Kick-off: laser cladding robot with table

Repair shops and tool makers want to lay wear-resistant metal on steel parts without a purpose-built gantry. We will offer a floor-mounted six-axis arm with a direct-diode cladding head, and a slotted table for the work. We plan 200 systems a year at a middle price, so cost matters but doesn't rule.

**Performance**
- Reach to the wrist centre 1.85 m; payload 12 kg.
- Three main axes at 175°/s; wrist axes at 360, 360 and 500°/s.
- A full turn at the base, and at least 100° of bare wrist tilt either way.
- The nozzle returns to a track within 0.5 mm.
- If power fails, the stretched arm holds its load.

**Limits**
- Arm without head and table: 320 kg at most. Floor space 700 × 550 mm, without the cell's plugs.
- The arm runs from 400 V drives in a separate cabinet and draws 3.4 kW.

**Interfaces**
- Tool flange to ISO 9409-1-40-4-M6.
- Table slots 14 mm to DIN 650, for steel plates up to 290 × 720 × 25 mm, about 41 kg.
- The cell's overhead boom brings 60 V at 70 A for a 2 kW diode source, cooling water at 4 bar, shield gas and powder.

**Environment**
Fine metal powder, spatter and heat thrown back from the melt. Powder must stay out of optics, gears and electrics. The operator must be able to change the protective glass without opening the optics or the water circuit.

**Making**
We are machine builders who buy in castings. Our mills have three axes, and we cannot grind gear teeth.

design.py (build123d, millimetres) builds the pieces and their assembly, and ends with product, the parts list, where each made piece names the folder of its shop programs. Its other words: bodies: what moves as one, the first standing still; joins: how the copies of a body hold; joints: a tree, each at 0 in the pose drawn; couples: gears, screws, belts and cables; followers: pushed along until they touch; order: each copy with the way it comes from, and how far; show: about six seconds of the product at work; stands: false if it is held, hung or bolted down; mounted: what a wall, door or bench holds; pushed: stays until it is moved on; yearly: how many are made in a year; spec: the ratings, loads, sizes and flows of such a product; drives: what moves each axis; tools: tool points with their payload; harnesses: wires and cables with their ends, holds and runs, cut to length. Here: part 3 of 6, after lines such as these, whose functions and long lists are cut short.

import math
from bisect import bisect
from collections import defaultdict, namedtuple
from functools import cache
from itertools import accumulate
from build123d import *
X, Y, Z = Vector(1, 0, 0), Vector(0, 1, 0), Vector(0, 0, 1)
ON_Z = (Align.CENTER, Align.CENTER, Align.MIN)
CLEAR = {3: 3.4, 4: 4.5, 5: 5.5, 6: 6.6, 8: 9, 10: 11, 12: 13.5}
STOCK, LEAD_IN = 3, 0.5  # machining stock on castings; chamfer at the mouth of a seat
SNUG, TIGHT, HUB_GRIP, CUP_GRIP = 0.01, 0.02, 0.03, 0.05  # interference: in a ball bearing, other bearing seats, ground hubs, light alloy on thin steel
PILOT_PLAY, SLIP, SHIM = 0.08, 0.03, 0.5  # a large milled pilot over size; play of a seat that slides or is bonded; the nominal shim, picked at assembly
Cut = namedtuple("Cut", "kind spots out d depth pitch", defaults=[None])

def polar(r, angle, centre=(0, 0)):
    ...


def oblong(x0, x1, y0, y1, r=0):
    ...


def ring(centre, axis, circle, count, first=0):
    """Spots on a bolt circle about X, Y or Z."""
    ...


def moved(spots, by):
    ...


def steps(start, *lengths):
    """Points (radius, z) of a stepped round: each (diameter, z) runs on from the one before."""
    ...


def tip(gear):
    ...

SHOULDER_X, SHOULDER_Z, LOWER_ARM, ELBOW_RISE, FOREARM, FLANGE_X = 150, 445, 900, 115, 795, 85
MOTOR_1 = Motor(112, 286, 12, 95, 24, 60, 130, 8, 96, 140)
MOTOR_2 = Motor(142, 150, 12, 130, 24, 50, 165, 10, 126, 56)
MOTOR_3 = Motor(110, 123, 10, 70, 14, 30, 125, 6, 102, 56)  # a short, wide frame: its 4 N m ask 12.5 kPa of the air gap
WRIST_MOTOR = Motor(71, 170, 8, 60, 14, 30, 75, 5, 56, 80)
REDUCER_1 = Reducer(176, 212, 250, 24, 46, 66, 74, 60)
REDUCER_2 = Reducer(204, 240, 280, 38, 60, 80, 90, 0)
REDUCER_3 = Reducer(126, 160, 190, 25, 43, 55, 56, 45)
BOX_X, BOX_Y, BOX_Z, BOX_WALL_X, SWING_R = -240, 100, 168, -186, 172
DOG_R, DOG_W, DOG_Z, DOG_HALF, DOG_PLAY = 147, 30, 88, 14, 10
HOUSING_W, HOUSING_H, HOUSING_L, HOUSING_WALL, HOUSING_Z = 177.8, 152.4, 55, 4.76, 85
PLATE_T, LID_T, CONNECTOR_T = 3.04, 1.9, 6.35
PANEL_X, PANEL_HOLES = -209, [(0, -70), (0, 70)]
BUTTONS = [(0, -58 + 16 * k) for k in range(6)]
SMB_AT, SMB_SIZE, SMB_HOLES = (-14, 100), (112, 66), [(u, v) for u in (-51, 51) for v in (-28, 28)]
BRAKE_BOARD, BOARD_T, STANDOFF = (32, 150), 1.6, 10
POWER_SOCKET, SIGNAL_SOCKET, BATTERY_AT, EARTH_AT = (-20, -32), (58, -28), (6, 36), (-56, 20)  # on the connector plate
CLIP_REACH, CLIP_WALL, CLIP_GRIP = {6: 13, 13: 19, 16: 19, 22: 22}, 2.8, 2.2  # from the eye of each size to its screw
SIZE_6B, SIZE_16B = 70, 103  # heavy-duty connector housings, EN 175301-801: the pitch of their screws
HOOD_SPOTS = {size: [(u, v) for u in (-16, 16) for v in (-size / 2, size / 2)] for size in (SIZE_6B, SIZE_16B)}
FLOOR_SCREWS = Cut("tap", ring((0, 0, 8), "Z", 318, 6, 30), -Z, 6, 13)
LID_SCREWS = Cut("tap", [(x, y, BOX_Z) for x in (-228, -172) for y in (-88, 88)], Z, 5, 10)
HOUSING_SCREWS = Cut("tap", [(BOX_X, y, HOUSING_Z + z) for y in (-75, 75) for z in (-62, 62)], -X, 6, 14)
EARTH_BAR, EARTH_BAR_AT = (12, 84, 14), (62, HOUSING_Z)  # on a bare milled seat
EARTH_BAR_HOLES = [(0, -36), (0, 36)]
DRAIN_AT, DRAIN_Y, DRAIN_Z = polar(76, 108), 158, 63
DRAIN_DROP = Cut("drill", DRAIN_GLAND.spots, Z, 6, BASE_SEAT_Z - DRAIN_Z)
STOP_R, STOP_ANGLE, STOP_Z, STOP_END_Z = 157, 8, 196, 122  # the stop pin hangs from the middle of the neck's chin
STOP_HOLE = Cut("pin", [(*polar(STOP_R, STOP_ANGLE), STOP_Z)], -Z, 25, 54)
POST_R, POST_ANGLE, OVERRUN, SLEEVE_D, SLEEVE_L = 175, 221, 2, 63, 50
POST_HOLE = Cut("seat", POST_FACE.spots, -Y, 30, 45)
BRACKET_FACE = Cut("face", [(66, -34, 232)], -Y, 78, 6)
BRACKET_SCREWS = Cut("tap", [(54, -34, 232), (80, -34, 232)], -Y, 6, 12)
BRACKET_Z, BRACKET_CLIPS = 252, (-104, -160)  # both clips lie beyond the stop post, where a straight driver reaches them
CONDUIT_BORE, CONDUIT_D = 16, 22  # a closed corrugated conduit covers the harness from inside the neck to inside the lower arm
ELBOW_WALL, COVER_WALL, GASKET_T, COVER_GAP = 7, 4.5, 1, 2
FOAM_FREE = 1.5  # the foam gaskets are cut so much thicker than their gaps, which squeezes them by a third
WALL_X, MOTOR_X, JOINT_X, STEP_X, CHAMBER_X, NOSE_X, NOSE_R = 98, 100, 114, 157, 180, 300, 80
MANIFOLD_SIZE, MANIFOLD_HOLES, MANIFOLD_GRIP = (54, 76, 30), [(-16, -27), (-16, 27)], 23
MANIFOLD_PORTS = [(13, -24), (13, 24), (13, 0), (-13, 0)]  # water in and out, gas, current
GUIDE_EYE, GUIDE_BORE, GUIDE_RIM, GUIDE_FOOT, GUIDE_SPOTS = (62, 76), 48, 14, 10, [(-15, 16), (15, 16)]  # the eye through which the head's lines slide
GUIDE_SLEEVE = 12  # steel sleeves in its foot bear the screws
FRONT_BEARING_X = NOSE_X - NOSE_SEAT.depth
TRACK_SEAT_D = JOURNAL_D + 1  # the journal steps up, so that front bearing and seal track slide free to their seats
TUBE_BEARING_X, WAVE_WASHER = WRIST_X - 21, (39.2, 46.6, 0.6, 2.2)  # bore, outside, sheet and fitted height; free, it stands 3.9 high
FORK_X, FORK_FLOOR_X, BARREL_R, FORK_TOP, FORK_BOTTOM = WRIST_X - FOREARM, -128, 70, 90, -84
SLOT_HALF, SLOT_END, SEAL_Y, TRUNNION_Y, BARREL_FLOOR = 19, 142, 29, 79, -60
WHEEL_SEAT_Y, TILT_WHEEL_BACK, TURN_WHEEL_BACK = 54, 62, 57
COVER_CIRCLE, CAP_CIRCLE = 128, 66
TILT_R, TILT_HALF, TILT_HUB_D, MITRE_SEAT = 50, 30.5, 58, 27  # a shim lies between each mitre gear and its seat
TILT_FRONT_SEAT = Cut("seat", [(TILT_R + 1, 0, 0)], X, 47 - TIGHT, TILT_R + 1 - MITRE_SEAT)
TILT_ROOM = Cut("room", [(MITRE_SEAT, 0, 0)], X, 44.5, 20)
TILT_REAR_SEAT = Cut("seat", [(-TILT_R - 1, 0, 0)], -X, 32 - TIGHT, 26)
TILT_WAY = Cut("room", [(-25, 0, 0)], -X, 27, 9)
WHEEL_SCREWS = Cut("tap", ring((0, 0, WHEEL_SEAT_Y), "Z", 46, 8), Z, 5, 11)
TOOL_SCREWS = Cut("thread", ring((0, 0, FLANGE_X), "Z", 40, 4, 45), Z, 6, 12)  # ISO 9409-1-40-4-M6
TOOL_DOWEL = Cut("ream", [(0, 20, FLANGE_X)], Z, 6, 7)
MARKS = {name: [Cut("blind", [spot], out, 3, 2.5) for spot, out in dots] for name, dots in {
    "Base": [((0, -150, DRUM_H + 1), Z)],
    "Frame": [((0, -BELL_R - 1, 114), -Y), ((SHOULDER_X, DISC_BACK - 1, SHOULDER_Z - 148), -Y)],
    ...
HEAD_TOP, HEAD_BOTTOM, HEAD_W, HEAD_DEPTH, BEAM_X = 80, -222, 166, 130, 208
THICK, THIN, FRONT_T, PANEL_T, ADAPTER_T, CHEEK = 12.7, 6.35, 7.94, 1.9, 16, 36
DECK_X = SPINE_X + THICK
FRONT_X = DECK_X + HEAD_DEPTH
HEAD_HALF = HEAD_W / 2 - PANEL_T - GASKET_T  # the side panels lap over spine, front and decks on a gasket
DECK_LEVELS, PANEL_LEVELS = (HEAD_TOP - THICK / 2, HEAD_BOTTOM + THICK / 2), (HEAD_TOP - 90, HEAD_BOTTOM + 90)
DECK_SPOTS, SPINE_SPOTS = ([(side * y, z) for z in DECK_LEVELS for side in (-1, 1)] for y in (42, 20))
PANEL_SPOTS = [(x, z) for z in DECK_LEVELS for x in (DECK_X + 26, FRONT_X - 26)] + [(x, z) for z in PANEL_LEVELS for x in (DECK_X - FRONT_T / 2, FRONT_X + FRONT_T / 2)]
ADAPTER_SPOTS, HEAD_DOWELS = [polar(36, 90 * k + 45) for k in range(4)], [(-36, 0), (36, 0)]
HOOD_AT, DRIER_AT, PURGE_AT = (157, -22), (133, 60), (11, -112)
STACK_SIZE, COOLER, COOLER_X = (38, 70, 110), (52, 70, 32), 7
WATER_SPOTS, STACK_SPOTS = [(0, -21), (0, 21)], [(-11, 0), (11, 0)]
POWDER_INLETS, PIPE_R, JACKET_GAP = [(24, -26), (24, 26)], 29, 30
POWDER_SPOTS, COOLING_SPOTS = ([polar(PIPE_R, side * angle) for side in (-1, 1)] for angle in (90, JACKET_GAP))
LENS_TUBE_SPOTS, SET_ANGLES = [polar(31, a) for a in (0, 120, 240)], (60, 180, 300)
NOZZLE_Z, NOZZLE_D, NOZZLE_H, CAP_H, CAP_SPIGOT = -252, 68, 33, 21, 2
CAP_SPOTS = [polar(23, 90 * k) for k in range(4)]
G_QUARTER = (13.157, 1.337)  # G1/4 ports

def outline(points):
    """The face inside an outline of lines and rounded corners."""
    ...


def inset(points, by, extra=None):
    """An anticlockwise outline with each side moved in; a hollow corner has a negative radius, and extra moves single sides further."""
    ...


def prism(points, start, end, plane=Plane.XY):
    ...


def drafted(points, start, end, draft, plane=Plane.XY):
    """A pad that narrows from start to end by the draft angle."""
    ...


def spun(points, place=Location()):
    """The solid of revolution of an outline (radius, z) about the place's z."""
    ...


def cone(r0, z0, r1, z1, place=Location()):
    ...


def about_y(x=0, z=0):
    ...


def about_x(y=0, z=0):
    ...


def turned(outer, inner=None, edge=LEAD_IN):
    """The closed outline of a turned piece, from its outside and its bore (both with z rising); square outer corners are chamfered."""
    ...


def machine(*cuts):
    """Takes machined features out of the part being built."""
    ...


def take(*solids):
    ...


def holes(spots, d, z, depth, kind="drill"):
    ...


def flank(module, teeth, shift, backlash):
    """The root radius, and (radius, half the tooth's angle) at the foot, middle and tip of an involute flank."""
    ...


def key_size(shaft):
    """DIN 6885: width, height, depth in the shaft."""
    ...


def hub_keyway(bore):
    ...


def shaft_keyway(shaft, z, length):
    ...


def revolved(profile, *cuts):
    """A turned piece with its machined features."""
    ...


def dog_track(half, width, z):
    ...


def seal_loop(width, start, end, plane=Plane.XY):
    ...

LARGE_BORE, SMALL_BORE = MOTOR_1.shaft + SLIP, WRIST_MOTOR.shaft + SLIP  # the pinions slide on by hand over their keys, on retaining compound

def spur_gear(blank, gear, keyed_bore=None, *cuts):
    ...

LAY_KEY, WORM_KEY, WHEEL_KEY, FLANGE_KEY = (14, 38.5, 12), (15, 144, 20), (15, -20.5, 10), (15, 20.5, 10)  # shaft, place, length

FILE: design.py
# ================================================================ turned pieces of the arm
TILT_BLANK = turned(steps(-44, (TILT_HUB_D, -TILT_HALF), (2 * TILT_R, TILT_HALF), (TILT_HUB_D, WHEEL_SEAT_Y), (31, 64), (25 + TIGHT, TRUNNION_Y - 0.5)),
                    steps(-44, (47 - TIGHT, -MITRE_SEAT), (44, 14)) + [(0, 14), (0, TRUNNION_Y - 0.5)])
FLANGE_BLANK = turned(steps(-33.7, (15, 12)) + steps(14, (15 + HUB_GRIP, MITRE_SEAT), (30 + SNUG, 36), (35, 73), (50, FLANGE_X)),
                      [(0, -33.7), (0, FLANGE_X - 6), (12.5, FLANGE_X - 6), (12.5, FLANGE_X)])
FLANGE_END = Cut("tap", [(0, 0, -33.7)], -Z, 6, 13)
TRACK_BORE, TRACK_D, TRACK_L = TRACK_SEAT_D - CUP_GRIP, 90, NOSE_X + 2 - FRONT_BEARING_X - 16
TRACK_BLANK = turned(steps(0, (TRACK_D, TRACK_L)), steps(0, (TRACK_BORE, TRACK_L)), 1)  # the forearm's lip seal runs on it
SPACER_BLANK = turned(steps(0, (19.05, 39)), steps(0, (15.1, 39)), 0.3)
COVER_GROOVE, CAP_GROOVE = (-4.4, -1.7), (-3.4, -0.7)  # for the O-rings
WRIST_COVER_H, COVER_SEAT_Z = 32, TRUNNION_Y + SHIM - FORK_TOP
WRIST_COVER_BLANK = turned([*steps(COVER_SEAT_Z - 16, (64, -6), (115.94, COVER_GROOVE[0]), (112.8, COVER_GROOVE[1]), (115.94, 0)),
                            (BARREL_R - 1, 0), (BARREL_R - 1, 9), (48, WRIST_COVER_H - 2), (30, WRIST_COVER_H - 2), (28, WRIST_COVER_H)],
                           steps(COVER_SEAT_Z - 16, (47 - TIGHT, COVER_SEAT_Z), (38, WRIST_COVER_H - 10), (0, WRIST_COVER_H)), 0.3)
WRIST_COVER_HOLES = Cut("drill", ring((0, 0, 6.5), "Z", COVER_CIRCLE, 8, 22.5), Z, CLEAR[5], 6.5)
WRIST_COVER_SEATS = Cut("face", WRIST_COVER_HOLES.spots, Z, 13, 19)
WRIST_PLUG = Cut("thread", [(0, 0, WRIST_COVER_H)], Z, 10, 10, 1)
WRIST_CAP_BLANK = turned([*steps(SHIM - 5, (51.94, CAP_GROOVE[0]), (48.8, CAP_GROOVE[1]), (51.94, 0)), (40, 0), (40, 4), (38, 6)], [(21.5, SHIM - 5), (21.5, -2), (0, -2), (0, 6)], 0.3)
WRIST_CAP_HOLES = Cut("drill", ring((0, 0, 6), "Z", CAP_CIRCLE, 4, 45), Z, CLEAR[5], 6)
# Both cable tubes slide into their carriers by hand, so that no press loads the main bearings; retaining compound holds and seals them
CABLE_TUBE_1_BLANK = turned(steps(0, (66, 3), (REDUCER_1.hollow - 2 * SLIP, 117)), steps(0, (52, 117)), 1)
CABLE_TUBE_3_BLANK = turned(steps(0, (50, 3), (REDUCER_3.hollow - 2 * SLIP, 85)), steps(0, (38, 85)), 1)
SHOULDER_COVER_BLANK = turned([(91, 0), (91, 5), (76, 5), (40, 11)], steps(0, (44, 11)), 1)
SHOULDER_COVER_HOLES = Cut("drill", ring((0, 0, 5), "Z", 168, 6), Z, CLEAR[6], 5)
HUB_COVER_D, HUB_COVER_HOLES = 140, Cut("drill", ring((0, 0, PLATE_T), "Z", 125, 4, 45), Z, CLEAR[5], PLATE_T)
STOP_SHANK, POST_SHANK = STOP_HOLE.d + 2 * TIGHT, POST_HOLE.d + 2 * TIGHT

STOP_PIN_BLANK = turned(steps(2 - STOP_HOLE.depth, (STOP_SHANK, STOP_Z - STOP_END_Z)))
STOP_POST_BLANK = turned(steps(-POST_HOLE.depth, (POST_SHANK, SLEEVE_L), (36, SLEEVE_L + 4)))
DOG_TOOTH, DOG_H, TOOTH_H = (-161, -146, -12, 12, 3), 19, 50


def make_tilt_housing():
    return revolved(TILT_BLANK, TILT_FRONT_SEAT, TILT_ROOM, TILT_REAR_SEAT, TILT_WAY, WHEEL_SCREWS, *MARKS["Tilt housing"])


def make_flange_shaft():
    with BuildPart() as shaft:
        add(revolved(FLANGE_BLANK, FLANGE_END, TOOL_SCREWS, TOOL_DOWEL, *MARKS["Flange shaft"]))
        shaft_keyway(*FLANGE_KEY)
    return shaft.part


def make_seal_track():
    return revolved(TRACK_BLANK)


def make_flange_spacer():  # faced at assembly to the length that preloads the flange's bearings
    return revolved(SPACER_BLANK)


def make_wrist_cover():
    return revolved(WRIST_COVER_BLANK, WRIST_COVER_SEATS, WRIST_COVER_HOLES, WRIST_PLUG)


def make_wrist_cap():
    return revolved(WRIST_CAP_BLANK, WRIST_CAP_HOLES)


def make_base_cable_tube():
    return revolved(CABLE_TUBE_1_BLANK)


def make_elbow_cable_tube():
    return revolved(CABLE_TUBE_3_BLANK)


def make_shoulder_cover():
    return revolved(SHOULDER_COVER_BLANK, SHOULDER_COVER_HOLES)


def make_stop_pin():
    return revolved(STOP_PIN_BLANK)


def make_stop_post():
    return revolved(STOP_POST_BLANK)


def make_stop_dog():
    with BuildPart() as dog:
        extrude(dog_track(DOG_HALF, DOG_W - 0.3, 0), DOG_H, dir=Z)
        add(prism(oblong(*DOG_TOOTH), DOG_H, TOOTH_H))
    return dog.part


# ================================================================ sheet pieces and boards
Flat = namedtuple("Flat", "edge thickness holes windows", defaults=[()])  # edge: an outline or a diameter; holes: (x, y, diameter)


def sized(spots, d, at=(0, 0)):
    return [(at[0] + spot[0], at[1] + spot[1], d) for spot in spots]


def flat_piece(flat, *cuts):
    with BuildPart() as plate:
        with BuildSketch():
            add(outline(flat.edge)) if isinstance(flat.edge, list) else Circle(flat.edge / 2)
            for x, y, d in flat.holes:
                with Locations((x, y)):
                    Circle(d / 2, mode=Mode.SUBTRACT)
            for opening in flat.windows:
                add(outline(opening), mode=Mode.SUBTRACT)
        extrude(amount=flat.thickness)
        machine(*cuts)
    return plate.part


POWER_SPOTS, SIGNAL_SPOTS = [(v, u) for u, v in HOOD_SPOTS[SIZE_16B]], [(u, v) for u in (-12, 12) for v in (-12, 12)]
# Two lithium D cells lie in a case of their own, whose lid comes off from outside: 17 Ah last 11,000 hours without power
BATTERY_CASE, BATTERY_DEPTH, BATTERY_SPOTS = oblong(-36, 36, -33, 33, 4), 26, [(u, v) for u in (-42, 42) for v in (-28, 28)]
FLOOR_PLATE = Flat(334, LID_T, sized(FLOOR_SCREWS.spots, CLEAR[6]))
HUB_COVER = Flat(HUB_COVER_D, PLATE_T, sized(HUB_COVER_HOLES.spots, CLEAR[5]))
CONNECTOR_PLATE = Flat(oblong(-HOUSING_W / 2, HOUSING_W / 2, -HOUSING_H / 2, HOUSING_H / 2, 9), CONNECTOR_T,
                       [(y, z - HOUSING_Z, CLEAR[6]) for _, y, z in HOUSING_SCREWS.spots] + [(*SIGNAL_SOCKET, 22)],
                       [oblong(POWER_SOCKET[0] - 43, POWER_SOCKET[0] + 43, POWER_SOCKET[1] - 17.5, POWER_SOCKET[1] + 17.5, 2),
                        [(BATTERY_AT[0] + u, BATTERY_AT[1] + v, r) for u, v, r in inset(BATTERY_CASE, -0.5)]])
CONNECTOR_TAPS = [holes([s[:2] for s in sized(spots, d, at)], d, CONNECTOR_T, CONNECTOR_T, "thread")
                  for spots, d, at in ((POWER_SPOTS, 4, POWER_SOCKET), (SIGNAL_SPOTS, 3, SIGNAL_SOCKET), (BATTERY_SPOTS, 3, BATTERY_AT), ([(0, 0)], 5, EARTH_AT))]
BASE_LID = Flat([(BOX_X - PANEL_X, -99, 3), (58, -99, 4), (40, -58, 90), (32, 0, 90), (40, 58, 90), (58, 99, 4), (BOX_X - PANEL_X, 99, 3)], LID_T,
                sized(LID_SCREWS.spots, CLEAR[5], (-PANEL_X, 0)) + sized(PANEL_HOLES, CLEAR[3]) + sized(BUTTONS, 8.4))
HEAD_EDGE = oblong(-HEAD_HALF, HEAD_HALF, HEAD_BOTTOM, HEAD_TOP)
DECK_EDGE = oblong(DECK_X - BEAM_X, FRONT_X - BEAM_X, -HEAD_HALF, HEAD_HALF)
DECK_BLANK = inset(DECK_EDGE, 0, (0, -1, 0, -1))  # the edges that set stack and lens square to the spine are milled
HOOD_ON_DECK = (HOOD_AT[0] - BEAM_X, HOOD_AT[1])
HEAD_SPINE, HEAD_FRONT = Flat(HEAD_EDGE, THICK, []), Flat(HEAD_EDGE, FRONT_T, [])
SIDE_PANEL = Flat(oblong(DECK_X - FRONT_T, FRONT_X + FRONT_T, HEAD_BOTTOM, HEAD_TOP, 1), PANEL_T, sized(PANEL_SPOTS, CLEAR[3]))
PANEL_GASKET = SIDE_PANEL._replace(thickness=FOAM_FREE * GASKET_T, windows=[oblong(DECK_X, FRONT_X, HEAD_BOTTOM + THICK, HEAD_TOP - THICK, 1)])
HEAD_ROOF = Flat(DECK_EDGE, THICK, sized(WATER_SPOTS, 18), [oblong(HOOD_ON_DECK[0] - 17.5, HOOD_ON_DECK[0] + 17.5, HOOD_ON_DECK[1] - 26, HOOD_ON_DECK[1] + 26, 3)])
HEAD_FLOOR = Flat(DECK_EDGE, THICK, [(0, 0, 34)])
MOUNT_TAPS, SPINE_TAPS = (Cut("tap", [(DECK_X - BEAM_X, y, THICK / 2) for y, _ in spots[:2]], -X, d, 14) for spots, d in ((DECK_SPOTS, 6), (SPINE_SPOTS, 5)))
FRONT_TAPS = Cut("tap", [(FRONT_X - BEAM_X, y, THICK / 2) for y, _ in DECK_SPOTS[:2]], X, 5, 14)
DECK_EDGE_TAPS = [Cut("tap", [(x - BEAM_X, side * HEAD_HALF, THICK / 2) for x, _ in PANEL_SPOTS[:2]], Y * side, 3, 9) for side in (1, -1)]
SPINE_EDGE_TAPS, FRONT_EDGE_TAPS = ([Cut("tap", [(side * HEAD_HALF, z, level) for z in PANEL_LEVELS], X * side, 3, 9) for side in (1, -1)] for level in (THICK - FRONT_T / 2, FRONT_T / 2))
DECK_TAPS = [MOUNT_TAPS, SPINE_TAPS, FRONT_TAPS, *DECK_EDGE_TAPS]
SOCKET_TAPS = holes([s[:2] for s in sized(HOOD_SPOTS[SIZE_6B], 4, HOOD_ON_DECK)], 4, THICK, THICK, "thread")
DRIER_TAP = holes([(DRIER_AT[0] - BEAM_X, DRIER_AT[1])], 12, THICK, THICK, "thread")
ROOF_CUTS = [*DECK_TAPS, SOCKET_TAPS, DRIER_TAP, holes(STACK_SPOTS, CLEAR[5], THICK, THICK), holes(POWDER_INLETS, 6.6, THICK, THICK)]
LENS_TUBE_TAPS, LENS_THERMOSTAT = holes(LENS_TUBE_SPOTS, 4, THICK, THICK, "thread"), holes([(-26, 26)], 4, THICK, 7.5, "tap")
FLOOR_CUTS = [*DECK_TAPS, LENS_TUBE_TAPS, LENS_THERMOSTAT, holes(POWDER_SPOTS + COOLING_SPOTS, 6.6, THICK, THICK)]
SPINE_CUTS = [holes(DECK_SPOTS, CLEAR[6], THICK, THICK), Cut("sink", [(*at, 0) for at in SPINE_SPOTS], -Z, CLEAR[5], THICK), *SPINE_EDGE_TAPS]
SPINE_DOWELS = Cut("ream", [(*at, 0) for at in HEAD_DOWELS], -Z, 6 + SLIP, 8.5)
PURGE_PORT = holes([PURGE_AT], 5, FRONT_T, FRONT_T, "thread")  # the closed head is filled with dry nitrogen through it
FRONT_CUTS = [holes(DECK_SPOTS, CLEAR[5], FRONT_T, FRONT_T, "sink"), PURGE_PORT, *FRONT_EDGE_TAPS]
BRAKE_FLAT = Flat(oblong(-BRAKE_BOARD[0] / 2, BRAKE_BOARD[0] / 2, -BRAKE_BOARD[1] / 2, BRAKE_BOARD[1] / 2), BOARD_T, sized(PANEL_HOLES, 3.2))
SMB_FLAT = Flat(oblong(-SMB_SIZE[0] / 2, SMB_SIZE[0] / 2, -SMB_SIZE[1] / 2, SMB_SIZE[1] / 2), BOARD_T, sized(SMB_HOLES, 3.2))


def make_floor_plate():
    return flat_piece(FLOOR_PLATE)


def make_hub_cover():
    return flat_piece(HUB_COVER)


def make_connector_plate():
    return flat_piece(CONNECTOR_PLATE, *CONNECTOR_TAPS)


def make_base_lid():
    return flat_piece(BASE_LID)


def make_brake_release_board():
    return flat_piece(BRAKE_FLAT)


def make_measurement_board():
    return flat_piece(SMB_FLAT)


def make_connector_housing():
    with BuildPart() as housing:
        with BuildSketch():
            RectangleRounded(HOUSING_W, HOUSING_H, 9)
            RectangleRounded(HOUSING_W - 2 * HOUSING_WALL, HOUSING_H - 2 * HOUSING_WALL, 9 - HOUSING_WALL, mode=Mode.SUBTRACT)
        extrude(amount=HOUSING_L)
    return housing.part


# The cable bracket lies flat under the harness; its tab is bent down against the frame's neck
BRACKET_TAB, BRACKET_BEND = (42, 92, 36), 3
BRACKET_EDGE = [(BRACKET_TAB[1], -PLATE_T - BRACKET_BEND), (BRACKET_TAB[0], -PLATE_T - BRACKET_BEND), (BRACKET_TAB[0], -20, 4), (-12, -20, 5),
                (-12, -140, 5), (34, -140, 5), (BRACKET_TAB[1], -30, 10)]
BRACKET_CLIP_HOLES = holes([(CLIP_REACH[CONDUIT_D], y - BRACKET_FACE.spots[0][1]) for y in BRACKET_CLIPS], CLEAR[6], PLATE_T, PLATE_T)
BRACKET_HOLES = Cut("drill", [(x, 0, z - BRACKET_Z) for x, _, z in BRACKET_SCREWS.spots], Y, CLEAR[6], PLATE_T)


def make_cable_bracket():
    t, r = PLATE_T, BRACKET_BEND
    with BuildPart() as bracket:
        add(prism(BRACKET_EDGE, 0, t))
        add(prism([(-12, 0), (-t, 0, r), (-t, -BRACKET_TAB[2]), (0, -BRACKET_TAB[2]), (0, t, r + t), (-12, t)], *BRACKET_TAB[:2], Plane.YZ))
        machine(BRACKET_CLIP_HOLES, BRACKET_HOLES)
    return bracket.part


def make_window_cover():
    """The black cover of the lower arm's window; its bridge holds the harness's tie."""
    with BuildPart() as cover:
        with BuildSketch():
            RectangleRounded(82, 46, 17)
            with GridLocations(66, 0, 2, 1):
                Circle(CLEAR[5] / 2, mode=Mode.SUBTRACT)
        extrude(amount=4)
        fillet(cover.faces().sort_by(Axis.Z)[-1].outer_wire().edges(), 1.5)
        with BuildSketch(Plane.XZ):
            with Locations((0, -16)):
                Rectangle(28, 32)
                Rectangle(16, 20, mode=Mode.SUBTRACT)
        extrude(amount=4, both=True)
    return cover.part


GUARD_H, GUARD_FLOOR = 9, 2


def make_button_guard():
    """It stands 6 above the brake-release buttons, so that only a fingertip presses one."""
    with BuildPart() as guard:
        with BuildSketch():
            RectangleRounded(22, BRAKE_BOARD[1] + 2, 6)
        extrude(amount=GUARD_H)
        fillet(guard.faces().sort_by(Axis.Z)[-1].edges(), 1.5)
        machine(holes(BUTTONS, 14, GUARD_H, GUARD_H), holes(PANEL_HOLES, CLEAR[3], GUARD_H, GUARD_H), holes(PANEL_HOLES, 6.5, GUARD_H, GUARD_H - GUARD_FLOOR))
    return guard.part


# ================================================================ laser head
ADAPTER_BLANK = turned(steps(-5, (24.96, 0), (88, ADAPTER_T)))
ADAPTER_CUTS = [Cut("face", ring((0, 0, 5.5), "Z", 40, 4, 45), Z, 11, ADAPTER_T - 5.5), Cut("drill", ring((0, 0, 5.5), "Z", 40, 4, 45), Z, CLEAR[6], 5.5),
                holes(ADAPTER_SPOTS, 6, ADAPTER_T, ADAPTER_T, "thread"), holes([TOOL_DOWEL.spots[0][:2]], 6.02, ADAPTER_T, ADAPTER_T, "ream"), holes(HEAD_DOWELS, 6, ADAPTER_T, 11, "ream")]
BRACKET_R, BRACKET_HALF = 10, HEAD_W / 2 + 2
GAS_CLIP_TAPS = Cut("thread", [(-BRACKET_HALF, z, THIN - CHEEK + 9) for z in (-190, 0)], -X, 6, THIN)
BOND_TAP = Cut("thread", [(BRACKET_HALF, -150, THIN - CHEEK + 9)], X, 5, THIN)
HEAD_BRACKET_CUTS = [holes(ADAPTER_SPOTS, CLEAR[6], THIN, THIN, "sink"), GAS_CLIP_TAPS, BOND_TAP]
LENS_TUBE_L = HEAD_BOTTOM - NOZZLE_Z + 10
NOZZLE_PILOT, NECK_D, LENS_FLANGE_D, LENS_FLANGE_T, APERTURE, GLASS_SEAT_D = 44, 50, 76, 9, 32, 38.2
# The nozzle stays on its pilot, and the beam is centred in it: three set screws, reached from outside, slide the lens cell on its O-ring.
# The focus moves with the lens, 1.5 any way, which takes up 0.85 degrees of the stack's pointing
CELL_D, CELL_H, CELL_GAP, CELL_TRAVEL, LENS_SEAT = 44, 6.4, 0.1, 1.5, 4
LENS_CELL_BLANK = turned(steps(-CELL_H, (CELL_D, 0)), steps(-CELL_H, (35, -LENS_SEAT), (GLASS_SEAT_D, -1.1), (42, 0)), 0.2)
CENTRING_SCREWS = [Cut("thread", [(*polar(LENS_FLANGE_D / 2, a), LENS_TUBE_L - 4)], Vector(polar(1, a)), 4, 15) for a in SET_ANGLES]
# The cover slide lies under an O-ring in a drawer. With one screw undone it pulls out backward between the powder pipes;
# nozzle and water stay as they are, and the lens keeps the head sealed
DRAWER_Z, DRAWER_W, DRAWER_H, DRAWER_X, DRAWER_PLAY, SLIDE_SEAT = 19, 42, 9, -24, 0.1, 4.6
LIP_T, LIP_DROP = 4, 8
DRAWER_SLOT = oblong(-DRAWER_W / 2, DRAWER_W / 2, DRAWER_Z, DRAWER_Z + DRAWER_H)
DRAWER_FLAT = oblong(-NECK_D / 2, NECK_D / 2, DRAWER_Z - LIP_DROP - 0.5, DRAWER_Z + 1)
DRAWER_TAP, DRAWER_HOLE = Cut("thread", [(DRAWER_X, 0, DRAWER_Z - LIP_DROP / 2)], -X, 3, 9), Cut("drill", [(DRAWER_X - LIP_T, 0, -LIP_DROP / 2)], -X, CLEAR[3], LIP_T)
DRAWER_TOP, DRAWER_HALF = DRAWER_H - DRAWER_PLAY, DRAWER_W / 2 - DRAWER_PLAY
DRAWER_OUTLINE = [(DRAWER_X - LIP_T, -DRAWER_HALF, 0), (NECK_D / 2 - 2, -DRAWER_HALF, 18), (NECK_D / 2 - 2, DRAWER_HALF, 18), (DRAWER_X - LIP_T, DRAWER_HALF, 0)]
DRAWER_CUTS = [holes([(0, 0)], GLASS_SEAT_D, DRAWER_TOP, SLIDE_SEAT, "room"), holes([(0, 0)], APERTURE, DRAWER_TOP - SLIDE_SEAT, DRAWER_H - SLIDE_SEAT + 0.5, "room")]
LENS_TUBE_BLANK = turned([*steps(0, (NOZZLE_PILOT - 2 * SLIP, 2.8), (42, 7.2), (NOZZLE_PILOT - 2 * SLIP, 10.5), (NECK_D, DRAWER_Z + DRAWER_H)),  # the nozzle's set screws sit in the groove
                          *steps(DRAWER_Z + DRAWER_H + LEAD_IN, (NECK_D + 2 * LEAD_IN, LENS_TUBE_L - LENS_FLANGE_T), (LENS_FLANGE_D, LENS_TUBE_L))],
                         steps(0, (APERTURE, LENS_TUBE_L - CELL_H - CELL_GAP), (CELL_D + 2 * CELL_TRAVEL, LENS_TUBE_L)), 0.3)
LENS_TUBE_CUTS = [holes(LENS_TUBE_SPOTS, CLEAR[4], LENS_TUBE_L, LENS_FLANGE_T), holes(POWDER_SPOTS + COOLING_SPOTS, 6.6, LENS_TUBE_L, LENS_FLANGE_T),
                  holes(POWDER_SPOTS + COOLING_SPOTS, 8.8, LENS_TUBE_L, 1.8, "room")]
# Each powder pipe forks in the nozzle's body. The four ways enter the gallery a quarter turn apart and nearly along it; the powder spreads round
# and runs down between the two cones
PIPE_D, PIPE_WALL, PIPE_BEND, PIPE_SEAT, PIPE_IN = 6.35, 0.9, 22, 6.43, 8
PIPE_LEAD_IN = (0.4, 1.5)  # 15 degrees, so that the pipes slide through their O-rings, ISO 3601-2
CONE_TOP, GALLERY_D, JACKET_D, JACKET_H = -14, 37, 65, 14
NOZZLE_BLANK = turned([(9.5, -CAP_H), *steps(CONE_TOP, (26, -CAP_SPIGOT), (GALLERY_D - 2 * SLIP, 0), (JACKET_D - 0.08, JACKET_H), (NOZZLE_D, NOZZLE_H))],
                      [(8, -CAP_H), *steps(CONE_TOP, (22, 0)), *steps(14, (26, NOZZLE_H - 10), (NOZZLE_PILOT, NOZZLE_H))], 0.3)
JACKET_BLANK = turned(steps(0, (NOZZLE_D, JACKET_H)), steps(0, (JACKET_D, JACKET_H)), 0.3)


def drilling(start, end, d, approach=0):
    out = (Vector(start) - Vector(end)).normalized()
    return Cut("blind", moved([start], out * approach), out, d, math.dist(start, end) + approach)


POWDER_WAYS = [drilling((*polar(16, side * 90 + fork), -CAP_SPIGOT), (0, side * PIPE_R, NOZZLE_H - PIPE_IN), 3.6, 1.5) for side in (-1, 1) for fork in (-45, 45)]
PIPE_SEATS, COOLING_WAYS = holes(POWDER_SPOTS + COOLING_SPOTS, PIPE_SEAT, NOZZLE_H, PIPE_IN, "ream"), holes(COOLING_SPOTS, 3.8, NOZZLE_H, 24)
# Three litres a minute by-pass the stack and run round the nozzle under its jacket: 300 W thrown back by the melt warm them by 1.4 K
CHANNEL_R, CHANNEL_Z, CHANNEL_W, CHANNEL_END_R = 27, 3, 8, 12.5
NOZZLE_CAP_TAPS, GAS_TAP = Cut("tap", [(*at, 0) for at in CAP_SPOTS], -Z, 4, 9), Cut("thread", [(-NOZZLE_D / 2, 0, 18.5)], -X, 5, 22)
NOZZLE_SETS = [Cut("thread", [(*polar(NOZZLE_D / 2, a), NOZZLE_H - 5)], Vector(polar(1, a)), 4, 13) for a in SET_ANGLES]  # they hold the nozzle on its pilot
NOZZLE_CAP_BLANK = turned([(26, -CAP_H), (NOZZLE_D / 2, 6 - CAP_H), (NOZZLE_D / 2, 0)], [(10.5, -CAP_H), (14, CONE_TOP), (GALLERY_D / 2, -8), (GALLERY_D / 2, 0)], 0.3)
NOZZLE_CAP_CUTS = [Cut("face", [(x, y, -13) for x, y in CAP_SPOTS], -Z, 8, 9), Cut("drill", [(x, y, -13) for x, y in CAP_SPOTS], -Z, CLEAR[4], 13)]
# A pipe is a list of straight lengths with the angle of a bend between each two
COOLER_Z, PIPE_FOOT, JOG = HEAD_TOP - THICK - COOLER[2], NOZZLE_Z - PIPE_IN, 25
JOG_L = (math.dist(POWDER_SPOTS[0], POWDER_INLETS[0]) - 2 * (PIPE_BEND - polar(PIPE_BEND, JOG)[0])) / polar(1, JOG)[1]
POWDER_PIPE = [80, -JOG, JOG_L, JOG, COOLER_Z + COOLER[2] / 2 - PIPE_FOOT - 80.5 - 2 * polar(PIPE_BEND, JOG)[1] - polar(JOG_L, JOG)[0]]
POWDER_INLET, WATER_PIPE = [160, 50, 14], [round(COOLER_Z - 5 - PIPE_FOOT)]  # the powder feeder's hoses push onto the inlets
WATER_PORTS = Cut("tap", [(x, y, COOLER[2]) for x, y in WATER_SPOTS], Z, G_QUARTER[0], 12, G_QUARTER[1])
COOLER_CUTS = [WATER_PORTS, holes(WATER_SPOTS, 8, COOLER[2], COOLER[2]), holes(STACK_SPOTS, CLEAR[5], COOLER[2], COOLER[2]), holes(POWDER_INLETS, PIPE_SEAT, COOLER[2], COOLER[2], "ream")]
COOLER_SEALS, COOLING_PORTS = Cut("room", [(*at, 0) for at in WATER_SPOTS], -Z, 14, 1.5), Cut("tap", [(*at, 0) for at in COOLING_SPOTS], -Z, 6, 20)
BYPASSES = [drilling((*way, 1.5), (*port, 20), 3.3) for way, port in zip(WATER_SPOTS, COOLING_SPOTS)]
MANIFOLD_CUTS = [Cut("tap", [(x, y, MANIFOLD_SIZE[2]) for x, y in MANIFOLD_PORTS], Z, G_QUARTER[0], 11, G_QUARTER[1]),
                 holes(MANIFOLD_HOLES, CLEAR[6], MANIFOLD_SIZE[2], MANIFOLD_SIZE[2]), holes(MANIFOLD_HOLES, 11, MANIFOLD_SIZE[2], MANIFOLD_SIZE[2] - MANIFOLD_GRIP, "room")]
MANIFOLD_INLETS = MANIFOLD_CUTS[0]._replace(spots=[(MANIFOLD_SIZE[0] / 2, y, 12) for _, y in MANIFOLD_PORTS[:3]], out=X)  # for the cell's water and gas
GUIDE_TAPS = Cut("tap", [(-MANIFOLD_SIZE[0] / 2, *at) for at in GUIDE_SPOTS], -X, 6, 13)


def make_tool_adapter():
    return revolved(ADAPTER_BLANK, *ADAPTER_CUTS)


def make_head_bracket():
    half, t, r = BRACKET_HALF, THIN, BRACKET_R
    side = [(half, t, r + t), (half, t - CHEEK), (half - t, t - CHEEK), (half - t, 0, r)]
    with BuildPart() as bracket:
        add(prism(side + [(-x, *rest) for x, *rest in side[::-1]], -HEAD_TOP, -HEAD_BOTTOM, Plane.XZ))
        machine(holes(DECK_SPOTS + HEAD_DOWELS, CLEAR[6], t, t), *HEAD_BRACKET_CUTS)
    return bracket.part


def make_head_spine():
    return flat_piece(HEAD_SPINE, SPINE_DOWELS, *SPINE_CUTS)


def make_head_front():
    return flat_piece(HEAD_FRONT, *FRONT_CUTS)


def make_head_side_panel():
    return flat_piece(SIDE_PANEL)


def make_panel_gasket():
    return flat_piece(PANEL_GASKET)


def make_head_roof():
    return flat_piece(HEAD_ROOF, *ROOF_CUTS)


def make_head_floor():
    return flat_piece(HEAD_FLOOR, *FLOOR_CUTS)


def make_lens_tube():
    with BuildPart() as tube:
        add(revolved(LENS_TUBE_BLANK, *LENS_TUBE_CUTS, *CENTRING_SCREWS))
        take(prism(DRAWER_SLOT, -NECK_D, NECK_D, Plane.YZ), prism(DRAWER_FLAT, -NECK_D, DRAWER_X, Plane.YZ))
        machine(DRAWER_TAP)
    return tube.part


def make_lens_cell():
    return revolved(LENS_CELL_BLANK)


def make_slide_drawer():
    with BuildPart() as drawer:
        extrude(outline(DRAWER_OUTLINE), DRAWER_TOP, dir=Z)
        add(prism(oblong(DRAWER_X - LIP_T, DRAWER_X, -DRAWER_HALF, DRAWER_HALF), -LIP_DROP, 0))
        machine(*DRAWER_CUTS, DRAWER_HOLE)
    return drawer.part


def make_nozzle_body():
    with BuildPart() as nozzle:
        add(revolved(NOZZLE_BLANK, PIPE_SEATS, COOLING_WAYS, *POWDER_WAYS, NOZZLE_CAP_TAPS, GAS_TAP, *NOZZLE_SETS))
        with BuildSketch(Plane.XY.offset(CHANNEL_Z)):
            SlotArc(Edge.make_three_point_arc(*[polar(CHANNEL_R + CHANNEL_END_R, a) for a in (JACKET_GAP, 180, -JACKET_GAP)]), 2 * CHANNEL_END_R)
        extrude(amount=CHANNEL_W, mode=Mode.SUBTRACT)
    return nozzle.part


def make_nozzle_jacket():
    return revolved(JACKET_BLANK)


def make_nozzle_cap():
    return revolved(NOZZLE_CAP_BLANK, *NOZZLE_CAP_CUTS)


def pipe_point(end):
    """The lead-in (radius, z) on the end of a pipe that lies at this z."""
    drop, length = PIPE_LEAD_IN
    return [(PIPE_D / 2 - drop, end), (PIPE_D / 2, abs(end - length))]


def make_pipe(run, *pointed):
    with BuildPart() as pipe:
        with BuildLine(Plane.XZ) as path:
            straight = Line((0, 0), (0, run[0]))
            for angle, length in zip(run[1::2], run[2::2]):
                bend = JernArc(straight @ 1, straight % 1, PIPE_BEND, angle)
                straight = Line(bend @ 1, bend @ 1 + (bend % 1) * length)
        with BuildSketch():
            Circle(PIPE_D / 2)
            Circle(PIPE_D / 2 - PIPE_WALL, mode=Mode.SUBTRACT)
        sweep(path=path.line)
        take(*[spun([*pipe_point(end), (PIPE_D, end)]) for end in pointed])
    return pipe.part


def block(size, *cuts, x=0):
    with BuildPart() as piece:
        with Locations((x, 0)):
            Box(*size, align=ON_Z)
        machine(*cuts)
    return piece.part


def make_water_block():
    return block(COOLER, *COOLER_CUTS, COOLER_SEALS, COOLING_PORTS, *BYPASSES, x=COOLER_X)


def make_hose_manifold():
    return block(MANIFOLD_SIZE, *MANIFOLD_CUTS, MANIFOLD_INLETS, GUIDE_TAPS)


def make_hose_guide():
    """A smooth eye on a flat foot."""
    eye_r = (GUIDE_BORE + GUIDE_RIM) / 2
    with BuildPart() as guide:
        with BuildSketch():
            add(outline([(-26, 3, 5), (34, 3, 20), *(polar(eye_r - 1, angle, GUIDE_EYE) for angle in (-60, 165)), (2, 29, 20), (-26, 29, 5)]))
            with Locations(GUIDE_EYE):
                Circle(eye_r, mode=Mode.SUBTRACT)
            with Locations(*GUIDE_SPOTS):
                Circle((GUIDE_SLEEVE - 0.1) / 2, mode=Mode.SUBTRACT)
        extrude(amount=GUIDE_FOOT)
        with Locations((*GUIDE_EYE, GUIDE_FOOT - GUIDE_RIM / 2 - 0.5)):
            Torus(eye_r, GUIDE_RIM / 2)
    return guide.part


# ================================================================ bought units
SOCKETS = {  # power and resolver socket of each motor: the middles of their mouths, and the way out
    MOTOR_1: ((30, 70, 238), (4, 70, 238), -Z), MOTOR_2: ((-86, -34, 128), (-86, -34, 100), -Y),
    MOTOR_3: ((-12, 60, 82), (12, 60, 82), Y), WRIST_MOTOR: ((-13, 0, 178), (13, 0, 178), Z)}
TERMINAL_BOXES = {MOTOR_1: (oblong(-12, 46, 40, 84, 8), 244, 282), MOTOR_2: (oblong(-100, -60, -28, 34, 10), 84, 146)}
FLANGE_CORNERS = {MOTOR_1: 10, MOTOR_2: 12}  # chamfers that leave a whole seat for the screws' heads


def motor_stations(motor):
    """Where stator, brake and resolver begin along a motor, and where its room ends."""
    stator = motor.flange + 8
    brake = stator + motor.stack + 8
    return stator, brake, motor.length - 22, motor.length - 5


def make_motor_case(motor):
    half, (stator, brake, resolver, end) = motor.side / 2, motor_stations(motor)
    with BuildPart() as case:
        with BuildSketch():
            Rectangle(motor.side, motor.side)
            chamfer(vertices(), FLANGE_CORNERS.get(motor, 0.135 * motor.side))
            fillet(vertices(), 0.06 * motor.side)
        extrude(amount=motor.length)
        chamfer(case.faces().sort_by(Axis.Z)[-1].edges(), 0.03 * motor.side)
        with BuildSketch(Plane.XY.offset(resolver)):  # seam of the end cap
            Circle(motor.side)
            RegularPolygon(min(half, motor.circle / 2 - motor.screw - 1) - 0.7, 8, major_radius=False, rotation=22.5, mode=Mode.SUBTRACT)
        extrude(amount=1, mode=Mode.SUBTRACT)
        with PolarLocations(motor.circle / 2, 4, 45):  # the corners are relieved for the screws
            add(prism(oblong(-motor.screw - 1, 40, -half, half), motor.flange, motor.length + 1), mode=Mode.SUBTRACT)
            Cylinder(CLEAR[motor.screw] / 2, motor.flange, align=ON_Z, mode=Mode.SUBTRACT)
        machine(Cut("room", ring((0, 0, motor.length), "Z", 0.8 * motor.side, 4, 45), Z, 0.07 * motor.side, 3))  # screws of the end cap
        if motor == MOTOR_2:  # grooves along its sides
            with PolarLocations(half, 4), GridLocations(0, 0.28 * motor.side, 1, 2):
                add(prism(oblong(-2, 2, -3, 3), stator, resolver - 8), mode=Mode.SUBTRACT)
        if motor == MOTOR_3:  # its resolver has a small round cap
            take(spun(oblong(0.3 * motor.side, motor.side, resolver + 3, motor.length)))
        if motor in TERMINAL_BOXES:
            add(prism(*TERMINAL_BOXES[motor]))
        add(spun(turned(steps(-3, (motor.pilot - 0.03, 1)))))
        *mouths, out = SOCKETS[motor]
        for mouth, r in zip(mouths, (10, 7.5)):
            add(cone(r, -10, r, 0, Plane(mouth, z_dir=out).location))
        take(spun(steps(-3, (motor.shaft + 6.06, motor.flange), (motor.stator, resolver), (40, end)) + [(0, end), (0, -3)]))
    return case.part


def make_motor_stator(motor):
    start, r = motor_stations(motor)[0], motor.stator / 2
    end, bore = start + motor.stack, 0.6 * r
    return revolved([(bore + 2, start - 6, 2), (r - 2, start - 6, 2), (r - 2, start), (r, start), (r, end), (r - 2, end), (r - 2, end + 6, 2), (bore + 2, end + 6, 2),
                     (bore + 2, end), (bore, end), (bore, start), (bore + 2, start)])


def make_motor_rotor(motor):
    stator, brake, resolver, end = motor_stations(motor)
    with BuildPart() as rotor:
        add(revolved(turned(steps(-motor.shaft_length, (motor.shaft, -4), (motor.shaft + 6, motor.flange + 0.1), (motor.shaft + 10, stator),
                                  (0.6 * motor.stator - 1, stator + motor.stack), (motor.shaft + 6, brake - 0.1), (motor.shaft, end - 1)))))
        shaft_keyway(*motor_key(motor))
    return rotor.part


def motor_key(motor):
    return motor.shaft, -motor.shaft_length / 2 - 3, 20 if motor.shaft < 20 else 32


def make_motor_brake(motor):
    (_, brake, resolver, _), r = motor_stations(motor), motor.stator / 2
    return revolved(turned(steps(brake, (2 * r - 8, brake + 4), (1.4 * r, brake + 8), (2 * r, min(resolver, brake + 40))), steps(brake, (motor.shaft + 0.06, min(resolver, brake + 40)))))


def make_motor_resolver(motor):
    resolver = motor_stations(motor)[2]
    return revolved(turned(steps(resolver + 1, (40, resolver + 15)), steps(resolver + 1, (motor.shaft + 0.6, resolver + 15))))


# bolt circle, count, first angle and thread on the carrier, then on the case
REDUCER_BOLTS = {REDUCER_1: ((140, 10, 18, 12), (232, 12, 0, 10)), REDUCER_2: ((125, 12, 0, 12), (261, 12, 15, 12)), REDUCER_3: ((88, 6, 30, 10), (176, 12, 15, 8))}


def carrier_taps(reducer):
    circle, count, first, thread = REDUCER_BOLTS[reducer][0]
    return Cut("thread", ring((0, 0, 0), "Z", circle, count, first), -Z, thread, 21)


def raceways(reducer, gap):
    """The parting between carrier and case: two angular-contact races with the cycloid discs between them."""
    r = reducer.carrier / 2 + gap
    return [(r, 12), (r - 7, 19), (r - 7, reducer.case_to - 13), (r, reducer.case_to - 6)]


def make_reducer_case(reducer):
    circle, count, first, thread = REDUCER_BOLTS[reducer][1]
    groove = reducer.flange_to + 4
    outside = steps(8, (reducer.body - 4, reducer.flange_from), (reducer.flange, reducer.flange_to), (reducer.body - 0.03, groove),
                    (reducer.body - 4.8, groove + 4), (reducer.body - 0.03, reducer.case_to))
    inside = [(reducer.carrier / 2 + 0.05, 8), *raceways(reducer, 0.05), (reducer.carrier / 2 + 0.05, reducer.case_to)]
    return revolved(turned(outside, inside), Cut("drill", ring((0, 0, reducer.flange_to), "Z", circle, count, first), Z, CLEAR[thread], reducer.flange_to - reducer.flange_from))


def make_reducer_carrier(reducer):
    r = reducer.carrier / 2 - 0.015
    inside = steps(0, (reducer.hollow + 7, 3), (reducer.hollow, reducer.length)) if reducer.hollow else [(0, 0), (0, 30), (21.05, 30), (21.05, reducer.length)]
    race = centre_race(reducer, 0)[::-1] if reducer.hollow else []
    port = [holes([DRAIN_AT], DRAIN_DROP.d, reducer.length, reducer.length)] * (reducer == REDUCER_1)
    return revolved(turned([(r, 0), *raceways(reducer, -0.015), (r, reducer.length), *race], inside), carrier_taps(reducer), *port)


def centre_race(reducer, gap):
    """The bearing that keeps the centre gear in the carrier's face."""
    r, z = reducer.hollow / 2 + 9, reducer.length
    return [(r - 3 + 2 * gap, z + gap), (r - 5 + 2 * gap, z - 6 + gap), (r + 5 - 2 * gap, z - 6 + gap), (r + 3 - 2 * gap, z + gap)]


def make_centre_gear(reducer, gear):
    start = reducer.length + 0.05
    return spur_gear(turned(centre_race(reducer, 0.05) + steps(start, (reducer.hollow + 30, gear.start), (tip(gear), gear.end)), steps(start, (reducer.hollow + 0.1, gear.end))), gear)

def make_input_gear():
    with BuildPart() as gear:
        add(revolved(turned(steps(30.1, (42, 102)), [(0, 30.1), (0, 56), (LARGE_BORE / 2, 56), (LARGE_BORE / 2, 102)])))
        take(prism(oblong(0, 15.3, -4, 4), 56, 103))
    return gear.part


MITRE_MODULE, MITRE_TEETH, MITRE_PLAY = 2, 20, 0.006  # a ground pair, shimmed to one minute of arc


def make_mitre_gear():
    """A straight mitre gear with its apex at the origin."""
    virtual, cone_length = MITRE_TEETH * math.sqrt(2), MITRE_MODULE * MITRE_TEETH / math.sqrt(2)
    root, side = flank(MITRE_MODULE, virtual, 0, MITRE_PLAY / 2)
    half = [polar(r, 180 / virtual - a) for r, a in [(root, side[0][1]), *side, (side[2][0] + 1, side[2][1] - 1)]]
    gap = [Vector(r * math.sqrt(0.5), w, (2 * cone_length - r) * math.sqrt(0.5)) for r, w in half + [(r, -w) for r, w in half[::-1]]]
    with BuildPart() as gear:
        add(revolved([(7.5, 14), (14, 14), (15, 13), (21.4, 18.6), (17, 23), (17, MITRE_SEAT - SHIM), (7.5, MITRE_SEAT - SHIM)]))
        hub_keyway(15)
        with PolarLocations(0, MITRE_TEETH, 180 / MITRE_TEETH):
            add(Solid.make_loft([Wire.make_polygon([p * size for p in gap]) for size in (0.64, 1.05)], ruled=True), mode=Mode.SUBTRACT)
    return gear.part


def make_inner_ring(bore, outside, width):
    return revolved(oblong(bore / 2, bore / 2 + 0.16 * (outside - bore), 0, width))


def make_outer_ring(bore, outside, width):
    inside, lip = bore / 2 + 0.16 * (outside - bore) + 0.02, outside / 2 - 0.14 * (outside - bore)
    return revolved([(inside, 0.3), (lip, 0.3), (lip, 0), (outside / 2, 0), (outside / 2, width), (lip, width), (lip, width - 0.3), (inside, width - 0.3)])


def make_sleeve(bore, outside, width):
    """A needle bearing, washer or window."""
    return revolved(oblong(bore / 2, outside / 2, 0, width))


def make_wave_washer():
    bore, outside, sheet, height = WAVE_WASHER
    rims = [Edge.make_spline([(*polar(d / 2, a), (height - sheet) * (1 + math.cos(math.radians(3 * a))) / 2) for a in range(0, 360, 10)], periodic=True) for d in (bore, outside)]
    with BuildPart() as washer:
        extrude(Face.make_surface_from_curves(*rims), sheet, dir=Z)
    return washer.part


def make_lip_seal(shaft, outside, width):
    r, h = shaft / 2, (outside - shaft) / 2
    shape = [(0.9, 0), (1, 0.1), (1, 1), (0.72, 1), (0.72, 0.3), (0.32, 0.3), (0.32, 0.95), (0.22, 0.95), (0, 0.72), (0.2, 0)]
    return revolved([(r + u * h, v * width) for u, v in shape])


def make_o_ring(bore, cord):
    with BuildPart() as o_ring:
        Torus((bore + cord) / 2, cord / 2)
    return o_ring.part


def make_wrist_o_ring():
    with BuildPart() as o_ring:
        add(seal_loop(1.8, 0, 1.8))
    return o_ring.part


def make_key(shaft, length):
    width, height, _ = key_size(shaft)
    with BuildPart() as key:
        with BuildSketch(Plane.YZ):
            SlotOverall(length, width, rotation=90)
        extrude(amount=height)
    return key.part


HEXAGON = {3: 2.5, 4: 3, 5: 4, 6: 5, 8: 6, 10: 8, 12: 10}
CAP_HEAD, BUTTON_HEAD = {3: 5.5, 4: 7, 5: 8.5, 6: 10, 8: 13, 10: 16, 12: 18}, {3: 5.7, 4: 7.6, 5: 9.5, 6: 10.5}


def socketed(profile, across, top, depth):
    with BuildPart() as screw:
        add(revolved(profile))
        with BuildSketch(Plane.XY.offset(top)):
            RegularPolygon(across / 2, 6, major_radius=False)
        extrude(amount=-depth, mode=Mode.SUBTRACT)
    return screw.part


def make_screw(standard, d, length):
    r = d / 2
    shank = [(0, -length), (r - 0.5, -length), (r, 0.5 - length)]
    if standard == "ISO4762":
        head = CAP_HEAD[d] / 2
        return socketed(shank + [(r, 0), (head, 0), (head, 0.9 * d), (head - 0.1 * d, d), (0, d)], HEXAGON[d], d, 0.55 * d)
    if standard == "ISO7380":
        head = BUTTON_HEAD[d] / 2
        return socketed(shank + [(r, 0), (head, 0), (head, 0.08 * d), (0.72 * d, 0.42 * d, 0.8 * d), (0.42 * d, 0.55 * d), (0, 0.55 * d)], HEXAGON.get(d - 1, 2), 0.55 * d, 0.35 * d)
    if standard == "ISO10642":
        return socketed(shank + [(r, -0.62 * d), (1.12 * d, 0), (0, 0)], HEXAGON[d - 1], 0, 0.44 * d)
    return socketed(shank + [(r, 0), (0, 0)], r, 0, 0.55 * d)


def make_oil_plug():
    return socketed(turned(steps(-8, (10, 0), (14, 3))), 5, 3, 5)


def make_dowel(d, length):
    return revolved(turned(steps(0, (d, length)), edge=0.1 * d))


def make_standoff(d, length, across, stud):
    with BuildPart() as standoff:
        with BuildSketch():
            RegularPolygon(across / 2, 6, major_radius=False)
        extrude(amount=length)
        add(cone(d / 2, -stud, d / 2, 0))
        take(cone(d / 2, length - 2.4 * d, d / 2, length))
    return standoff.part


def make_lock_nut():
    with BuildPart() as nut:
        with BuildSketch():
            RegularPolygon(5, 6, major_radius=False)
        extrude(amount=5.2)
        add(cone(4.7, 5.2, 4, 7))
        take(cone(3, 0, 3, 7))
    return nut.part


def make_p_clip(d):
    with BuildPart() as clip:
        with BuildSketch(Plane.XZ):
            add(outline(oblong(0, CLIP_REACH[d] + 7.5, 0, CLIP_GRIP)))
            with Locations((0, d / 2 + CLIP_WALL)):
                Circle(d / 2 + CLIP_WALL)
                Circle(d / 2, mode=Mode.SUBTRACT)
        extrude(amount=7.5, both=True)
        machine(holes([(CLIP_REACH[d], 0)], 6.4, CLIP_GRIP, CLIP_GRIP))
    return clip.part


def make_buffer():
    return revolved([(5.5, 0), (19, 0, 2), (19, 40, 5), (9, 40), (9, 28), (5.5, 28)])


def make_grommet():
    lip = [(17, 7), (CONDUIT_D / 2, 6), (CONDUIT_D / 2, 5), (17, 4)]
    return revolved([(17, -4, 2), (21.5, -4), (23.5, 0), (22, 0), (22, 11), (27, 11), (27, 15, 2), (17, 15, 3), *lip])


def make_earth_bar():
    width, length, height = EARTH_BAR
    with BuildPart() as bar:
        Box(width, length, 4, align=ON_Z)
        Box(width, length - 22, height, align=ON_Z)
        machine(holes(EARTH_BAR_HOLES, CLEAR[5], 4, 4))
    return bar.part


def make_button_cap():
    return revolved([(0, -1.8), (6, -1.8), (6, 0), (4.2, 0), (4.2, LID_T), (6, LID_T), (6, LID_T + 3, 2), (0, LID_T + 3)])


def make_heavy_socket(size):
    flange, shell, insert = size / 2 + 5, size / 2 - 5, size / 2 - 13
    with BuildPart() as socket:
        add(prism(oblong(-21.5, 21.5, -flange, flange, 4), 0, 4))
        add(prism(oblong(-21.5, 21.5, -shell, shell, 4), 4, 29))
        add(prism(oblong(-16.5, 16.5, -insert, insert, 2), -16, 0))
        for side in (1, -1):  # locking clips
            add(prism([(side * x, z) for x, z in [(21, 6), (24, 6), (24, 39), (23, 39), (21, 35.5), (21, 35), (22.6, 35), (22.6, 10), (21, 10)]], -20, 20, Plane.XZ))
        take(prism(oblong(-16.6, 16.6, -insert - 0.1, insert + 0.1, 2), 16.5, 29))
        machine(holes(HOOD_SPOTS[size], CLEAR[4], 4, 4))
    return socket.part


GLAND_KNEE, GLAND_L = Plane((0, -48, 60), z_dir=X).location, 32


def make_hood():
    with BuildPart() as hood:
        add(prism(oblong(-21.5, 21.5, -30, 30, 4), 0, 6))
        add(drafted(oblong(-20, 20, -29, 29, 7), 6, 82, 1))
        add(prism(oblong(-16.5, 16.5, -22, 22, 2), -12, 0))
        add([prism(oblong(-20.8, 20.8, -30.5, 30.5, 8), z, z + 4) for z in (14, 34)])  # ribs
        add(spun(turned(steps(0, (24, 13), (30, 22))), Plane(GLAND_KNEE.position, z_dir=Y).location))  # angled cable gland
        add(spun(turned(steps(0, (24, 18), (27, GLAND_L))), GLAND_KNEE))
        with Locations(GLAND_KNEE.position):
            Sphere(13)
    return hood.part


def make_signal_socket():
    with BuildPart() as socket:
        add(prism(oblong(-16, 16, -16, 16, 3), 0, 3))
        add(spun(turned(steps(-12, (20, 1), (23, 24)), [(0, -12), (0, 12), (9, 12), (9, 24)])))
        machine(holes(SIGNAL_SPOTS, CLEAR[3], 3, 3))
    return socket.part


def make_battery():
    with BuildPart() as battery:
        add(prism(oblong(-47, 47, -38, 38, 5), 0, 3))
        add(prism(BATTERY_CASE, -BATTERY_DEPTH, 4))
        add(prism(inset(BATTERY_CASE, -1), 4, 12))  # lid
        add([cone(5, 12, 5, 17, Pos(0, v)) for v in (-22, 22)])  # its thumb screws
        machine(holes(BATTERY_SPOTS, CLEAR[3], 3, 3))
    return battery.part


STACK_TAPS = holes(STACK_SPOTS, 5, STACK_SIZE[2], 13, "thread")
STACK_TERMINALS = Cut("thread", [(-STACK_SIZE[0] / 2 - 8, y, 16) for y in (-24, 2)], -X, 6, 14)
STACK_THERMOSTAT = Cut("thread", [(-STACK_SIZE[0] / 2, 26, 16)], -X, 4, 8)


def make_diode_stack():
    with BuildPart() as stack:
        Box(*STACK_SIZE, align=ON_Z)
        add([cone(8, x, 8, 0, about_x(y, z)) for x, y, z in STACK_TERMINALS.spots])
        machine(STACK_TAPS, STACK_TERMINALS, STACK_THERMOSTAT, holes(WATER_SPOTS, 8, STACK_SIZE[2], 64))
        take(cone(3.5, -21, 3.5, 21, about_y(0, 51)), prism(oblong(-9, 9, -14, 14, 2), 0, 4))  # water channel; beam window
    return stack.part


THERMOSTAT_H = 12


def make_thermostat():
    with BuildPart() as thermostat:
        add(revolved(turned(steps(-6, (4, 0), (15, THERMOSTAT_H)))))
        with BuildSketch():
            RegularPolygon(8, 6, major_radius=False)
        extrude(amount=4)
    return thermostat.part


def make_drier():
    with BuildPart() as drier:
        add(revolved(turned(steps(-40, (9.5, -10), (12, 0), (15, 14), (22, 19)))))
        with BuildSketch():
            RegularPolygon(8.5, 6, major_radius=False)
        extrude(amount=6)
    return drier.part


def make_pipe_socket():
    return revolved(turned(steps(-5, (6, 0), (11, 18)), steps(-5, (3, 4), (PIPE_D, 18))))


def make_lens():
    """Plano-convex, f 100: its focus lies 17 under the nozzle, just short of where the powder meets."""
    radius, edge, curve = 19, 2, 45
    crown = edge + curve - math.sqrt(curve ** 2 - radius ** 2)
    with BuildPart() as lens:
        with BuildSketch(Plane.XZ):
            with BuildLine():
                Polyline((0, crown), (0, 0), (radius, 0), (radius, edge))
                RadiusArc((0, crown), (radius, edge), curve)
            make_face()
        revolve(axis=Axis.Z)
    return lens.part


RISER_H = 76


def make_water_elbow():
    with BuildPart() as elbow:
        add(revolved(turned(steps(-9, (G_QUARTER[0], 0), (16, RISER_H - 14), (19, RISER_H + 11)))))
        add(cone(8.5, 0, 8.5, 26, Plane((0, 0, RISER_H), z_dir=X).location))
        take(cone(4, -9, 4, RISER_H + 5), cone(3.8, 0, 3.8, 26, Plane((0, 0, RISER_H), z_dir=X).location))
    return elbow.part
